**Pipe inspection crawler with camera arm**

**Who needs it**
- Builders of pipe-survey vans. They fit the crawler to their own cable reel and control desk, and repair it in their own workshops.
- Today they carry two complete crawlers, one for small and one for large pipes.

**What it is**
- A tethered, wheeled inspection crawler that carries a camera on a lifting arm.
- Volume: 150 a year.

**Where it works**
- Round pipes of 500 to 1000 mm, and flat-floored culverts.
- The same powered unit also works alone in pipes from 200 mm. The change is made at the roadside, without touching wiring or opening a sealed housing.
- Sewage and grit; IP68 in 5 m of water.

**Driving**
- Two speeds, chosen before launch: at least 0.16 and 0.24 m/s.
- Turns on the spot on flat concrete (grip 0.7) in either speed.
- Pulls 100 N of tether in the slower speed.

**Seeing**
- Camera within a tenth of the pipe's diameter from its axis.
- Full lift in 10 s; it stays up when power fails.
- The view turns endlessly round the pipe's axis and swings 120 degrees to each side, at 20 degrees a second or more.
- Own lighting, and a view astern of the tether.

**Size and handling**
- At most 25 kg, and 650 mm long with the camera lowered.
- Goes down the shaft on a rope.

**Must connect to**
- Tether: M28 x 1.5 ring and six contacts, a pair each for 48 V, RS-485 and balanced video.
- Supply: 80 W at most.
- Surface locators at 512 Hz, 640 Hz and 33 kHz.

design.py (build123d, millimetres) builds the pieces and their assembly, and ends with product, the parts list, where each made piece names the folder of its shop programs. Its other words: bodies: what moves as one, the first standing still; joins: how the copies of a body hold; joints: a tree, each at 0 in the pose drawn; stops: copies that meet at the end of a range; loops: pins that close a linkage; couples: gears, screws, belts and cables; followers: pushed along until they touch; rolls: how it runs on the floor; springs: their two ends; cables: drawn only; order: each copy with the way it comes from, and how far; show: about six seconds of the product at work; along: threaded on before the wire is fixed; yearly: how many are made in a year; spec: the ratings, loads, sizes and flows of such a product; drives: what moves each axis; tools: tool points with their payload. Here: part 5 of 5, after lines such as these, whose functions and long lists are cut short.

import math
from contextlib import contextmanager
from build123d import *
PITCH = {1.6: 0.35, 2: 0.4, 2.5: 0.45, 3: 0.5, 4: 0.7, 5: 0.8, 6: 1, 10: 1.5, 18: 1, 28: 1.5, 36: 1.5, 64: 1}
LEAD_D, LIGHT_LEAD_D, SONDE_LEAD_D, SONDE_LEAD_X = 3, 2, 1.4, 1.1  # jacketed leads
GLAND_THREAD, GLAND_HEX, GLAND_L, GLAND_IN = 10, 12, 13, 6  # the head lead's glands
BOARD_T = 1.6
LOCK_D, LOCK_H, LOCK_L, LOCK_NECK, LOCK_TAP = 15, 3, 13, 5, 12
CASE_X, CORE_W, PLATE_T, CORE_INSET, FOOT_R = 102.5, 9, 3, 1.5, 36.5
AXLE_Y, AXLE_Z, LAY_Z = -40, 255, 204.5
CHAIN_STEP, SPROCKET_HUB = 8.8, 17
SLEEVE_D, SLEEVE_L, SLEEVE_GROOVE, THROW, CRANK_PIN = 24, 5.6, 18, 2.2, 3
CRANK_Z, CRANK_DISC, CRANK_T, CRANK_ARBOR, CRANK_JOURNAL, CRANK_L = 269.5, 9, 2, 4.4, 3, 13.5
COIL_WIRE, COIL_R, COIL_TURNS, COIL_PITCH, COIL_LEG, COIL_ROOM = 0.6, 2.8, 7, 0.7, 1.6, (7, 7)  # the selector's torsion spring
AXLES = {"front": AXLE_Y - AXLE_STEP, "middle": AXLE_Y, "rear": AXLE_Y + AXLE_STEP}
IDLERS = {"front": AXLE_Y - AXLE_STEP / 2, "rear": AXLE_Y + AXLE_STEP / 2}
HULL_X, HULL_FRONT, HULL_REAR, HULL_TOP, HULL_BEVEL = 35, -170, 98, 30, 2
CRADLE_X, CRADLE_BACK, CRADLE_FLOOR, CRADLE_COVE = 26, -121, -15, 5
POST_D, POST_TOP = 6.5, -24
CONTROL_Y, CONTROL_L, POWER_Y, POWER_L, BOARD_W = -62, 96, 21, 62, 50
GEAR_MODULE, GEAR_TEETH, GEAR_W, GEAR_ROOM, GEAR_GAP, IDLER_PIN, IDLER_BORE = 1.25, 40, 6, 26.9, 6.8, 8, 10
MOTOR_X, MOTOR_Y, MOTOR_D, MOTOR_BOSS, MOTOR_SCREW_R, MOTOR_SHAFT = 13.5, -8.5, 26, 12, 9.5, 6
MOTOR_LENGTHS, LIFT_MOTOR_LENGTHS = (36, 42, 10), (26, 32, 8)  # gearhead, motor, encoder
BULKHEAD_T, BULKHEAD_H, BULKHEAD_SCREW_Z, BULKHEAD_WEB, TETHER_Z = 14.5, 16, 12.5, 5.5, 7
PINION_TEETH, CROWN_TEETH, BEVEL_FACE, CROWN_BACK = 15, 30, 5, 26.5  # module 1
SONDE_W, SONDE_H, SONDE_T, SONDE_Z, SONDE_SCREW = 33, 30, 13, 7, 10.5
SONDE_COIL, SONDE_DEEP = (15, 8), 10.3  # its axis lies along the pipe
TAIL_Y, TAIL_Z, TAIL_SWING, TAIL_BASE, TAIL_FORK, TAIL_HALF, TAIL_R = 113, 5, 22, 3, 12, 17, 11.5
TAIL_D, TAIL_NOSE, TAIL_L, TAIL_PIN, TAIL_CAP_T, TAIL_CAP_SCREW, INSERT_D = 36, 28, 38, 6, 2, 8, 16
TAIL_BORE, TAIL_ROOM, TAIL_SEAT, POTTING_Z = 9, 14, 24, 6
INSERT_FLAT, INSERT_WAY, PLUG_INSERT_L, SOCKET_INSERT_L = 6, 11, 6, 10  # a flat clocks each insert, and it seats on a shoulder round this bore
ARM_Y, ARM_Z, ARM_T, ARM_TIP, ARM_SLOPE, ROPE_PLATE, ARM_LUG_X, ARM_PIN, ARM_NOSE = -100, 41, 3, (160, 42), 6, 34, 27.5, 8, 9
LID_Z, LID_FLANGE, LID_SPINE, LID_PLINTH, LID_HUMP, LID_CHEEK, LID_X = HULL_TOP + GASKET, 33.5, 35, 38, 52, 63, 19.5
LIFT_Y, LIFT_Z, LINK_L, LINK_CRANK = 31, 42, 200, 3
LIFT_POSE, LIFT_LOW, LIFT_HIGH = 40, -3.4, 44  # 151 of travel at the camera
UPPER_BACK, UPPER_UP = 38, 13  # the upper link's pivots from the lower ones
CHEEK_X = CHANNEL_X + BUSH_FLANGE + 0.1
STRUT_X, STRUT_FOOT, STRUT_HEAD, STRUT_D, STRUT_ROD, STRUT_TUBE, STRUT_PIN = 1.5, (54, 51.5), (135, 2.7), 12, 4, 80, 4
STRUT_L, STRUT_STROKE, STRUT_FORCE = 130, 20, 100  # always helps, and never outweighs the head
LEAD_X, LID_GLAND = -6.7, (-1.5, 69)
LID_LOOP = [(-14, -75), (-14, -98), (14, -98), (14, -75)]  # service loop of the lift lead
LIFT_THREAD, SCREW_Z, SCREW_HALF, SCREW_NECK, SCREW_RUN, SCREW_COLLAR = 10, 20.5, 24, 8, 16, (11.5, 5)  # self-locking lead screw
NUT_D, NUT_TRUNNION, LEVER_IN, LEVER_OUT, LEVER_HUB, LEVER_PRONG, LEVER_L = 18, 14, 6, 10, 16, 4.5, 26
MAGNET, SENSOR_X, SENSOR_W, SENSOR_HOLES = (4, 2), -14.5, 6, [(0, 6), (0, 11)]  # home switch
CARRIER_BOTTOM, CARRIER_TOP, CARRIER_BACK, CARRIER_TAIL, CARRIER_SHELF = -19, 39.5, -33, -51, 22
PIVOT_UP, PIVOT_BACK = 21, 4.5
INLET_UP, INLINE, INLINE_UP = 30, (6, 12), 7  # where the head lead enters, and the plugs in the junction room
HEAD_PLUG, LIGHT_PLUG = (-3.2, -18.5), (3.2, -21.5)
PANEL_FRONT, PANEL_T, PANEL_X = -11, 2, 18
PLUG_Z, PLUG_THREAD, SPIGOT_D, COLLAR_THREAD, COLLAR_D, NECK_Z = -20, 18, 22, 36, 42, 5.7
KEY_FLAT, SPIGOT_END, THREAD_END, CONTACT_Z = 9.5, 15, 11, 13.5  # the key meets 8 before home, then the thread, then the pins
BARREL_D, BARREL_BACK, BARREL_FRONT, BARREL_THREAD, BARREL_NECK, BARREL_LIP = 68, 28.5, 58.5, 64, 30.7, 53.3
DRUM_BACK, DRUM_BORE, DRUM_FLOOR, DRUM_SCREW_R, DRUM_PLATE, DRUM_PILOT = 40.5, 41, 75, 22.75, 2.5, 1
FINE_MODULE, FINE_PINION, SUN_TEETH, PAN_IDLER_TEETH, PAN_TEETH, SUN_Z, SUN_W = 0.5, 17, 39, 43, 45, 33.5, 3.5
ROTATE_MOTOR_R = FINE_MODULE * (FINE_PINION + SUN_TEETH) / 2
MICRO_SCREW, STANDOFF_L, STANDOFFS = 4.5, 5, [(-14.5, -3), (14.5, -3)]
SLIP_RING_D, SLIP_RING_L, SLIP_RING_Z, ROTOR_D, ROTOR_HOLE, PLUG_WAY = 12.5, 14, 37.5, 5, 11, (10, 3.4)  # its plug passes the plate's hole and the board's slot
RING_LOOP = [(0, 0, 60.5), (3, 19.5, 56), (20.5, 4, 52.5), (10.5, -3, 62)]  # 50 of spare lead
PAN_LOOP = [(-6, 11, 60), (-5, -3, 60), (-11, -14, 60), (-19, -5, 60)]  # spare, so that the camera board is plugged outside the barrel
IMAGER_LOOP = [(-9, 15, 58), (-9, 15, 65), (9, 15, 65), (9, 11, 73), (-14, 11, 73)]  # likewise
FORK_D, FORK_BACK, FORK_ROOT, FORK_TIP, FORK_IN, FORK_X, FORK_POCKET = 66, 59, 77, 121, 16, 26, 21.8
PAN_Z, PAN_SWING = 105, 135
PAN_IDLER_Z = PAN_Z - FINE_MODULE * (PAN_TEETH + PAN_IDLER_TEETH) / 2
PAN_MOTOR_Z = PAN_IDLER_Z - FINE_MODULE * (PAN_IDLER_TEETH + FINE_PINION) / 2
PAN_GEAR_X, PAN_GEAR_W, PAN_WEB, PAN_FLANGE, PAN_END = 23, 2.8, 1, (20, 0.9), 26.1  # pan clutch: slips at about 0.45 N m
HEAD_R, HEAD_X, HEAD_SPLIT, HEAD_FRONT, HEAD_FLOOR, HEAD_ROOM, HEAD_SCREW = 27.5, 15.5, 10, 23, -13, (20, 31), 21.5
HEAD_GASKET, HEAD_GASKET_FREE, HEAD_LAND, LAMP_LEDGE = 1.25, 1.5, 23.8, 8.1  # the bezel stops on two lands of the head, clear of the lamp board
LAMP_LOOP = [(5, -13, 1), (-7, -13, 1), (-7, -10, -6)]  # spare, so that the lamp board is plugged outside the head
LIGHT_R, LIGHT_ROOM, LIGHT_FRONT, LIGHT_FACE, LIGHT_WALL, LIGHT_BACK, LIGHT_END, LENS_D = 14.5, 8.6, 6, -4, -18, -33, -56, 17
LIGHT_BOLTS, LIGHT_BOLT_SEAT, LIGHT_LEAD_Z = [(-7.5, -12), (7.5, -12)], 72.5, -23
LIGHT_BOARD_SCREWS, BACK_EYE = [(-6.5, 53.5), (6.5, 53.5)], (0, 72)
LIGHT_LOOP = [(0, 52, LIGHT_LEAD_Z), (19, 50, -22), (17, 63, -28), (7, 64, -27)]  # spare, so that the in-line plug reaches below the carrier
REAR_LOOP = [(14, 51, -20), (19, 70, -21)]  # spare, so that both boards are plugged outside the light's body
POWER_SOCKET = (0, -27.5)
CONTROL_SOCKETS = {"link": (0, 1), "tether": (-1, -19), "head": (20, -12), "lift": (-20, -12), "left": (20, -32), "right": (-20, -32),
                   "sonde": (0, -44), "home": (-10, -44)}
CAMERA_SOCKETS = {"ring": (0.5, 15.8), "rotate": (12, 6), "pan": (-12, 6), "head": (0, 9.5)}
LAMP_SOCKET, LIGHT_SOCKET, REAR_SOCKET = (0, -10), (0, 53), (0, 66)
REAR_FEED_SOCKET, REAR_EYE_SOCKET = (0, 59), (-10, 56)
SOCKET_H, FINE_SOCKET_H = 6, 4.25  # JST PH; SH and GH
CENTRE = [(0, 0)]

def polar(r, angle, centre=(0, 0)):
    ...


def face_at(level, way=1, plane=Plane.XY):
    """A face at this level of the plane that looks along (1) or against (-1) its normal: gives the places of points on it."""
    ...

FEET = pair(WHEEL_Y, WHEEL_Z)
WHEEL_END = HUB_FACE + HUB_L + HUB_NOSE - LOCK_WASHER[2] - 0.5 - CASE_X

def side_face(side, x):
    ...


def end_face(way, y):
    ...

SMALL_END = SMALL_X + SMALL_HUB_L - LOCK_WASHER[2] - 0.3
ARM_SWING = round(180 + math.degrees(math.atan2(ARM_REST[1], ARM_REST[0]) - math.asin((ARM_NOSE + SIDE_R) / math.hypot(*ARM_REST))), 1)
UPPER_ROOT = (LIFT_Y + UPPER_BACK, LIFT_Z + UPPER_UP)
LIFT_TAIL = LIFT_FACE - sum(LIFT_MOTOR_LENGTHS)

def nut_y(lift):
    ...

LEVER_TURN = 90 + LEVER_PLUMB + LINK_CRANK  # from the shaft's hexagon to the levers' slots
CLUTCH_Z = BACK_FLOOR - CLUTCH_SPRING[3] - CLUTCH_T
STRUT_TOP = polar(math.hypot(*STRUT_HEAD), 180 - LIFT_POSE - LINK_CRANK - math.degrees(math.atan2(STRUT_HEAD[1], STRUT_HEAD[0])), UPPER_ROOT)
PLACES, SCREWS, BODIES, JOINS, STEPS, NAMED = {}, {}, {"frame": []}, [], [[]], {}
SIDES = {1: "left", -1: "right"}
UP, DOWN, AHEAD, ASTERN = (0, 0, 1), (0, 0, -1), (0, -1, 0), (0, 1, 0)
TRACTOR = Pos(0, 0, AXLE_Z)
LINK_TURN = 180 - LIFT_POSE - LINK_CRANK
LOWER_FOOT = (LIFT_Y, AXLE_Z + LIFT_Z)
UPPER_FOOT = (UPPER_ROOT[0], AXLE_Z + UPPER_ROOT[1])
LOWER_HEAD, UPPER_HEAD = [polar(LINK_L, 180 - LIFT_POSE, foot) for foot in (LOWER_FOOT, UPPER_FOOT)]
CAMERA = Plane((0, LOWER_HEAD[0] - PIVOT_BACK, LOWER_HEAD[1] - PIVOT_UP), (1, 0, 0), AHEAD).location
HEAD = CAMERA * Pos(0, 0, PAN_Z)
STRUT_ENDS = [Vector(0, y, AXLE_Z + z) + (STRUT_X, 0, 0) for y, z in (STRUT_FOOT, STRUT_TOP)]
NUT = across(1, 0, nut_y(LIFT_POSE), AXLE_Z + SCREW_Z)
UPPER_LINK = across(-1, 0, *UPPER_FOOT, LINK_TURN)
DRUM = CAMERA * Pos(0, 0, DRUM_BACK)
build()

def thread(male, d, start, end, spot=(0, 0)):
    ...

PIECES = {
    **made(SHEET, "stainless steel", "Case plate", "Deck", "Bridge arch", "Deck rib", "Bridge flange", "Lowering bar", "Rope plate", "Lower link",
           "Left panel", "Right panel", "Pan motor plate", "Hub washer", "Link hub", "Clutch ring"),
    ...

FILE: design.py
for piece, threads in {
    "Wheel lock": [(True, 6, -LOCK_NECK, -LOCK_L)], "Wheel shaft": [(False, 6, WHEEL_END, WHEEL_END - LOCK_TAP)], "End axle": [(False, 6, SMALL_END, SMALL_END - LOCK_TAP)],
    "Lift screw": [(True, LIFT_THREAD, SCREW_RUN, -SCREW_RUN)], "Arm screw": [(True, 6, -1.5, ARM_LUG_X - HULL_X)], "Pivot screw": [(True, 4, -1.2, -8)], "Pivot stud": [(True, 6, 0, PANEL_X - CHEEK_X)],
    "Tail shell": [(True, TAIL_NOSE, TAIL_L, 30)], "Carrier plug": [(True, PLUG_THREAD, -2, -6)], "Locking collar": [(False, COLLAR_THREAD, THREAD_END, 6.5)],
    "Camera back": [(True, COLLAR_THREAD, NECK_Z, 13.5), (True, BARREL_THREAD, BARREL_NECK, 36)], "Camera barrel": [(False, BARREL_THREAD, BARREL_NECK, 37)],
}.items():
    PIECES[piece]["threads"] = [thread(*t) for t in threads]


def tapped(places, d, depth):
    return [{**thread(False, d, 0, 0), "from": list(p.position), "to": list((p * Pos(0, 0, -depth)).position)} for p in places]


PIECES["Lid"]["threads"] = [t for s in SIDES for t in tapped(side_face(s, HULL_X)([(ARM_Y, ARM_Z)]), 6, HULL_X - ARM_LUG_X)
                            + tapped(side_face(s, LID_X - 1)([UPPER_ROOT]), 6, LID_X - 1 - CHEEK_X)]
PIECES["Lid"]["threads"] += tapped(face_at(LID_PLINTH)([LID_GLAND]), GLAND_THREAD, LID_PLINTH - LID_Z)
PIECES["Lift nut"]["threads"] = tapped(side_face(1, NUT_D / 2)(CENTRE), LIFT_THREAD, NUT_D)
PIECES["Carrier"]["threads"] = (tapped(face_at(CARRIER_BACK, -1)([(0, INLET_UP)]), GLAND_THREAD, GLAND_IN) + tapped(end_face(-1, CARRIER_BOTTOM)([(0, PLUG_Z)]), PLUG_THREAD, 7.5)
                                + [t for s in SIDES for t in tapped(side_face(s, LID_X)([(PIVOT_UP, -PIVOT_BACK)]), 4, 9.5)
                                   + tapped(side_face(s, PANEL_X)([(PIVOT_UP + UPPER_UP, -PIVOT_BACK - UPPER_BACK)]), 6, PANEL_X - CHEEK_X)])


def hinge(body, spot, axis=(1, 0, 0), on="frame", name=None, **more):
    return {"name": name or body, "type": "hinge", "on": on, "moves": body, "at": list(spot), "axis": list(axis), **more}


def geared(follows, drive, ratio, *between):
    return {"follows": follows, "drive": drive, "ratio": ratio, "between": list(between)}


def chained(follows, drive, parts):
    return {"follows": follows, "drive": drive, "between": parts[0], "belt": parts[1]}


def spot(place, *point):
    return list((place * Pos(*point)).position)


JOINTS, COUPLES, FOLLOWERS, STOPS, SPRINGS = [], [], [], [], []
for side, name in SIDES.items():
    drive, lay, case, wall = f"{name} drive", f"{name} layshaft", side * CASE_X, side * (HULL_X + GEAR_GAP / 2)
    JOINTS += [hinge(drive, (wall, AXLE_Y, AXLE_Z)), hinge(f"{name} motor", (side * MOTOR_X, MOTOR_Y, AXLE_Z), ASTERN),
               hinge(lay, (case, 0, LAY_Z)),
               hinge(f"{name} low gear", (case + side * CHAIN_STEP, AXLE_Y, AXLE_Z)), hinge(f"{name} high gear", (case - side * CHAIN_STEP, AXLE_Y, AXLE_Z)),
               hinge(f"{name} selector", (case, AXLE_Y, CRANK_Z), (0, 0, -side), range=[0, 180], holds_by=[NAMED[name, "washer"], NAMED[name, "knob"]]),
               hinge(f"{name} crank", (case, AXLE_Y, CRANK_Z), (0, 0, -side), f"{name} selector", range=[-90, 90]),
               {**hinge(f"{name} sleeve", (case, AXLE_Y, AXLE_Z), (-side, 0, 0), drive), "type": "slide", "range": [0, 2 * THROW]}]
    FOLLOWERS.append({"joint": f"{name} sleeve", "between": [NAMED[name, "sleeve"], NAMED[name, "crank"]], "pushed": True})
    STOPS += [{"joint": f"{name} selector", "at": angle, "between": [NAMED[name, "spindle"], NAMED[name, "stop"]]} for angle in (0, 180)]
    SPRINGS.append({"copy": NAMED[name, "coil"], "from": [f"{name} selector", [case - side * COIL_R, AXLE_Y, CRANK_Z + COIL_ROOM[1] + COIL_LEG]],
                    "to": [f"{name} crank", [case - side * COIL_R, AXLE_Y, CRANK_Z - COIL_LEG]]})
    COUPLES += [geared(f"{name} motor", drive, -side * CROWN_TEETH / PINION_TEETH, NAMED[name, "pinion"], NAMED[name, "crown"]),
                geared(f"{name} low gear", drive, 1, NAMED[name, "low"][0][1], NAMED[name, "sleeve"]),
                chained(lay, f"{name} low gear", NAMED[name, "low"]), chained(f"{name} high gear", lay, NAMED[name, "high"])]
    for which, foot in zip(("front", "rear"), FEET):
        idler, axle, wheel = [f"{name} {which} {kind}" for kind in ("idler", "axle", "wheel")]
        JOINTS += [hinge(idler, (wall, IDLERS[which], AXLE_Z)), hinge(axle, (wall, AXLES[which], AXLE_Z)), hinge(wheel, (case, *foot))]
        COUPLES += [geared(idler, drive, -1, NAMED[name, which, "idler"], NAMED[name, "middle", "gear"]),
                    geared(axle, idler, -1, NAMED[name, which, "gear"], NAMED[name, which, "idler"]), chained(wheel, lay, NAMED[wheel])]
RAISE, STRUT_SPARE = (-1, 0, 0), round(STRUT_L - math.dist(STRUT_FOOT, STRUT_TOP), 1)

JOINTS += [
    hinge("lower links", (0, *LOWER_FOOT), RAISE, name="lift", range=[LIFT_LOW - LIFT_POSE, LIFT_HIGH - LIFT_POSE]),
    hinge("lift screw", (0, LIFT_Y, AXLE_Z + SCREW_Z), ASTERN),
    {**hinge("lift nut", NUT.position, AHEAD), "type": "slide", "range": [round(nut_y(LIFT_POSE) - nut_y(lift), 2) for lift in (LIFT_LOW, LIFT_HIGH)]},
    hinge("carrier", (0, *LOWER_HEAD), RAISE, "lower links"),
    hinge("upper link", (0, *UPPER_FOOT), RAISE),
    hinge("strut rod", STRUT_ENDS[0], RAISE),
    {**hinge("strut tube", (STRUT_ENDS[0] + STRUT_ENDS[1]) / 2, (STRUT_ENDS[1] - STRUT_ENDS[0]).normalized(), "strut rod"), "type": "slide",
     "range": [STRUT_SPARE - STRUT_STROKE, STRUT_SPARE]},
    hinge("sun gear", spot(CAMERA, 0, 0, CLUTCH_Z), AHEAD, "carrier", "rotate clutch", holds_by=["Clutch spring-1", "Clutch disc-1"]),
    hinge("fork", DRUM.position, AHEAD, "sun gear", "rotate"),
    hinge("rotate motor", spot(DRUM, 0, -ROTATE_MOTOR_R), AHEAD, "fork"),
    hinge("pan gear", HEAD.position, on="fork", name="pan", range=[-PAN_SWING, PAN_SWING]),
    hinge("head", spot(HEAD, PAN_GEAR_X, 0, 0), on="pan gear", name="pan clutch", range=[-PAN_SWING - 2, PAN_SWING + 2], holds_by=["Pan spring-1", "Pan gear-1"]),
    hinge("pan idler", spot(CAMERA, FORK_POCKET, 0, PAN_IDLER_Z), on="fork"),
    hinge("pan motor", spot(CAMERA, FORK_POCKET, 0, PAN_MOTOR_Z), on="fork"),
    hinge("lowering arm", (0, ARM_Y, AXLE_Z + ARM_Z), range=[0, ARM_SWING], holds_by="hand"),
    hinge("tail", (0, TAIL_Y, AXLE_Z + TAIL_Z), range=[-2 * TAIL_SWING, 0], holds_by=[NAMED["tail washer"], "Tail shell-1"]),
]
COUPLES += [
    geared("lift screw", "lift nut", 360 / PITCH[LIFT_THREAD], "Lift screw-1", "Lift nut-1"),
    geared("rotate motor", "rotate", SUN_TEETH / FINE_PINION, "Camera pinion-2", "Sun gear-1"),
    geared("pan idler", "pan", -PAN_TEETH / PAN_IDLER_TEETH, "Pan idler-1", "Pan gear-1"),
    geared("pan motor", "pan idler", -PAN_IDLER_TEETH / FINE_PINION, "Camera pinion-1", "Pan idler-1"),
]


def cable(d, *runs):
    """Each run is a body, a frame and corners in it; corners are rounded to 3.3 diameters, and one without a body hangs free across a joint."""
    bodies, corners = zip(*[(body, (place * Pos(*p)).position) for body, place, *points in runs for p in points])
    ways, through = [(b - a).normalized() for a, b in zip(corners, corners[1:])], []
    for body, corner, before, after in zip(bodies, corners, ways[:1] + ways, ways + ways[-1:]):
        back = 3.3 * d * math.tan(math.radians(before.get_angle(after)) / 2)
        if body:
            ends = [(corner - before * back, before), (corner + after * back, after)] if back > 0.5 else [(corner, after)]
            through += [[body, list(p), list(way)] for p, way in ends]
    return {"d": d, "finish": "black rubber", "through": through}


def plugged(socket, top, rise, board_y=0):
    """The last two corners of a lead that comes straight into a socket."""
    return [(socket[0], board_y + socket[1], z) for z in (rise, top)]


def to_control(name, rise):
    return plugged(CONTROL_SOCKETS[name], BOARD_TOP + (FINE_SOCKET_H if name == "head" else SOCKET_H), rise, CONTROL_Y)


def to_camera_board(name, rise=9.5):
    return plugged(CAMERA_SOCKETS[name], CAMERA_BOARD_TOP + FINE_SOCKET_H, CAMERA_BOARD_TOP + rise)


BOARD_TOP, CAMERA_BOARD_TOP = POST_TOP + BOARD_T, DRUM_BACK + DRUM_PILOT + STANDOFF_L + BOARD_T
MOTOR_TAIL, INLINE_TOP, REAR_BOARD_TOP = MOTOR_Y + sum(MOTOR_LENGTHS), INLINE_UP + INLINE[1], LIGHT_BACK + BOARD_T + FINE_SOCKET_H
# Rails
#   48 V, 2.5 A  from the surface reel by the tether's six-way plug (a pair each for power, RS-485 and balanced video); its socket, the fuse
#                in its holder and a surge diode lie on the control board, open under the lid, and the link takes it on to the power board
#   24 V, 5 A    TPS54560 on the power board: drive motors limited to 1.6 A each (5 N m), lift motor to 0.43 A (10 N m), sonde 0.05 A;
#                a clamp diode takes the motors' braking energy at 27 to 30 V
#   12 V, 1 A    TPS5430 on the power board, through a very fast 1 A fuse in a holder on the control board, which guards the head lead, its 1 A
#                plugs and the slip ring: cameras 0.15 A, lamps 0.5 A, and 0.15 A while the camera motors run
#   3.3 V, 0.1 A a regulator each on the control board and the camera board: controllers, encoders, sensors
# Loads
#   left and right drive motor, encoders   control board, a DRV8871 each and timer inputs, by the motor leads
#   lift motor, encoder                    control board, DRV8871, by the lift lead; the lead screw holds, so no axis has a brake
#   rotate and pan motor, encoders         camera board, DRV8848 limited to 0.07 A each, by the head lead, the camera plug and the slip ring
#   imager and its four lamps              camera board, through the hollow trunnion
#   light head and rear camera             light board, by a branch of the eight-core head lead; a switch on the control board picks either camera
#   two rear lamps                         rear lamp board, by the rear link from the light board; the rear camera plugs into it
#   RS-485 and video                       clamped, terminated and biased on the control board, where a THS4521 drives the video pair
#   zero of the lift                       Hall switch beside the nut, by the home lead to the control board
#   zero of pan                            the stop pin, met at the current limit; sought again whenever the clutch has slipped
#   zero of rotate                         gravity, by an accelerometer on the camera board against the one in the hull
#   sonde coil                             control board, a DRV8871 that gives it alternating current
#   pressure and inclination sensors       on the control board
#   stop button                            on the surface reel, where it opens the 48 V supply; the reel and its tether are not part of the crawler
CABLES = [
    cable(LEAD_D, ("tail", PLACES["Tail shell"][0], (0, 0, TAIL_SEAT), (0, 0, POTTING_Z)), (None, TRACTOR, (0, TAIL_Y, TAIL_Z)),  # tether lead
          ("frame", TRACTOR, (0, HULL_REAR + 2, TAIL_Z), (0, 85, TAIL_Z), (0, 72, TETHER_Z), *to_control("tether", TETHER_Z))),
    cable(1.5, ("frame", TRACTOR, (0, POWER_Y + POWER_SOCKET[1], BOARD_TOP + 3), (0, CONTROL_Y + CONTROL_SOCKETS["link"][1], BOARD_TOP + 3))),  # ribbon
    *[cable(2, ("frame", TRACTOR, (side * MOTOR_X, MOTOR_TAIL - 3, 0), (side * MOTOR_X, 87, 0), (side * 21, 86, 26), *to_control(name, 26)))  # motor leads
      for side, name in SIDES.items()],
    cable(2, ("frame", TRACTOR, (0, LIFT_TAIL + 3, SCREW_Z), (0, LID_LOOP[0][1], SCREW_Z),  # lift lead: its two spare turns let the lid lie beside the hull, plugged in
              *[(*corner, SCREW_Z - k) for k, corner in enumerate(2 * LID_LOOP)], *to_control("lift", 12))),
    cable(1.5, ("frame", TRACTOR, (SENSOR_X, nut_y(LIFT_LOW) - 3.5, 19), (SENSOR_X, 30, 19), (-23.5, 16, 19), (-23.5, -88, 19), *to_control("home", 19))),  # home lead
    *[cable(SONDE_LEAD_D, ("frame", TRACTOR * Pos(SONDE_LEAD_X * core, 0), (0, CRADLE_BACK + SONDE_COIL[1] - SONDE_DEEP, SONDE_Z), *to_control("sonde", SONDE_Z)))
      for core in SIDES],  # sonde's pair
    cable(LEAD_D, ("frame", TRACTOR, *to_control("head", 19)[::-1], (22.5, LID_GLAND[1], 19), (*LID_GLAND, 19), (*LID_GLAND, LID_PLINTH + GLAND_L)),  # head lead
          (None, TRACTOR, (*LID_GLAND, 62)), ("upper link", UPPER_LINK, (19, 6, 3), (45, 6, -LEAD_X), (157, 6, -LEAD_X)), (None, UPPER_LINK, (175, 6, -LEAD_X)),
          ("carrier", CAMERA, (0, INLET_UP, CARRIER_BACK - GLAND_L - 4), (0, INLET_UP, HEAD_PLUG[1]), (HEAD_PLUG[0], INLINE_TOP, HEAD_PLUG[1]))),
    *[cable(2, ("carrier", CAMERA, (x, INLINE_UP, z), (x, 0, z), (x / 2, 0, CONTACT_Z - SOCKET_INSERT_L))) for x, z in (HEAD_PLUG, LIGHT_PLUG)],  # the socket's tails
    cable(LIGHT_LEAD_D, ("carrier", CAMERA, (LIGHT_PLUG[0], INLINE_TOP, LIGHT_PLUG[1]), (3.5, INLET_UP - 1, LIGHT_LEAD_Z), (0, INLET_UP + 3.5, LIGHT_LEAD_Z),  # light lead
                         *LIGHT_LOOP, *plugged(LIGHT_SOCKET, LIGHT_FACE - FINE_SOCKET_H, LIGHT_LEAD_Z))),
    cable(2, ("carrier", CAMERA, (*BACK_EYE, LIGHT_END + 20), (*BACK_EYE, LIGHT_WALL - 2), *plugged(REAR_EYE_SOCKET, REAR_BOARD_TOP, LIGHT_WALL - 2))),  # rear camera's lead
    cable(2, ("carrier", CAMERA, *plugged(REAR_FEED_SOCKET, REAR_BOARD_TOP, LIGHT_WALL - 2)[::-1], *REAR_LOOP,  # rear link
              *plugged(REAR_SOCKET, LIGHT_FACE - FINE_SOCKET_H, LIGHT_WALL - 2))),
    cable(2.4, ("carrier", CAMERA, (0, 0, CONTACT_Z + PLUG_INSERT_L), (0, 0, SLIP_RING_Z - SLIP_RING_L))),  # plug to slip ring
    cable(1.8, ("fork", CAMERA, (0, 0, DRUM_BACK + DRUM_PILOT), *RING_LOOP, *to_camera_board("ring", 12))),  # slip ring to camera board, with a spare turn
    cable(1, ("fork", CAMERA, (6, -ROTATE_MOTOR_R, 69), (11, -13, 69), (12, -10, CAMERA_BOARD_TOP + 9.5), *to_camera_board("rotate"))),
    cable(1, ("fork", CAMERA, (-6, 6, PAN_MOTOR_Z), (-6, 11, PAN_MOTOR_Z), *PAN_LOOP, *to_camera_board("pan"))),
    *[cable(1, ("fork", CAMERA * Pos(0, 0.55 * core), *to_camera_board("head")[::-1], *IMAGER_LOOP, (-15.5, 0, PAN_MOTOR_Z), (-24.5, 0, PAN_MOTOR_Z), (-24.5, 0, PAN_Z)),
            ("head", HEAD * Pos(0, 0.55 * core), (-7.5, 0, 0), (-7.5, 9.5, 0), (-7.5, 9.5, HEAD_FLOOR + 2.5))) for core in SIDES],  # imager's supply and video
    *[cable(1, ("head", HEAD * Pos(0, 0.55 * core), (5, -9.5, HEAD_FLOOR + 2.5), *LAMP_LOOP, *plugged(LAMP_SOCKET, LAMP_LEDGE - FINE_SOCKET_H, LAMP_LOOP[-1][2])))
      for core in SIDES],  # lamps' pair
]

product = {
    "name": "Pipe inspection crawler with camera elevator, on its large-pipe carriage",
    "yearly": 150,
    "pieces": PIECES,
    "bodies": BODIES,
    # The wheel locks have wedge-locking washers; every other screw has thread lock, which also seals through holes; it is listed at the pivots only
    "joins": JOINS,
    "joints": JOINTS,
    "couples": COUPLES,
    "followers": FOLLOWERS,
    "springs": SPRINGS,
    "stops": [*STOPS,
              *[{"joint": "lowering arm", "at": angle, "between": ["Lowering bar-1", "Side cover-1"]} for angle in (0, ARM_SWING)],
              *[{"joint": "tail", "at": angle, "between": ["Tail shell-1", "Tail bracket-1"]} for angle in (0, -2 * TAIL_SWING)]],
    "loops": [{"between": ["upper link", "carrier"], "at": [0, *UPPER_HEAD], "axis": [1, 0, 0]},
              {"between": ["strut tube", "upper link"], "at": list(STRUT_ENDS[1]), "axis": [1, 0, 0]},
              {"between": ["lower links", "lift nut"], "at": list(NUT.position), "axis": [1, 0, 0], "type": "slot", "along": [0, *polar(1, LINK_TURN + LEVER_TURN)]}],
    "drives": [*[{"joint": f"{name} drive", "by": NAMED[name, "motor"], "rated": 3.8, "peak": 5, "speed": 240} for name in SIDES.values()],
               {"joint": "lift", "by": ["Lift motor-1", "Lift motor shaft-1"], "rated": 7, "peak": 10, "speed": 7},
               {"joint": "rotate", "by": ["Camera motor-2", "Long camera motor shaft-1"], "rated": 0.4, "peak": 0.45, "speed": 35},
               {"joint": "pan", "by": ["Camera motor-1", "Camera motor shaft-1"], "rated": 0.4, "peak": 0.45, "speed": 30}],
    "tools": [{"on": "Head bezel-1", "at": spot(HEAD, 0, 0, HEAD_FRONT), "payload_kg": 0}],
    "rolls": {"along": list(AHEAD), "wheels": [[key[0], tyre] for key, tyre in NAMED.items() if key[1] == "tyre"], "driven_by": "left rear wheel"},
    "cables": CABLES,
    "order": STEPS[0],
    "show": [{"move": {"lift": -40}, "seconds": 1.2},
             {"move": {"left drive": 360, "right drive": 360}, "seconds": 1.6},
             {"move": {"lift": 0}, "seconds": 1.2},
             {"move": {"pan": -80}, "seconds": 0.6},
             {"move": {"rotate": 360}, "seconds": 1.6},
             {"move": {"pan": 0}, "seconds": 0.5}],
    "spec": {"grams": 22700, "size": [407, 523, 488], "volts": 48, "watts": 80, "ip": 68},
}
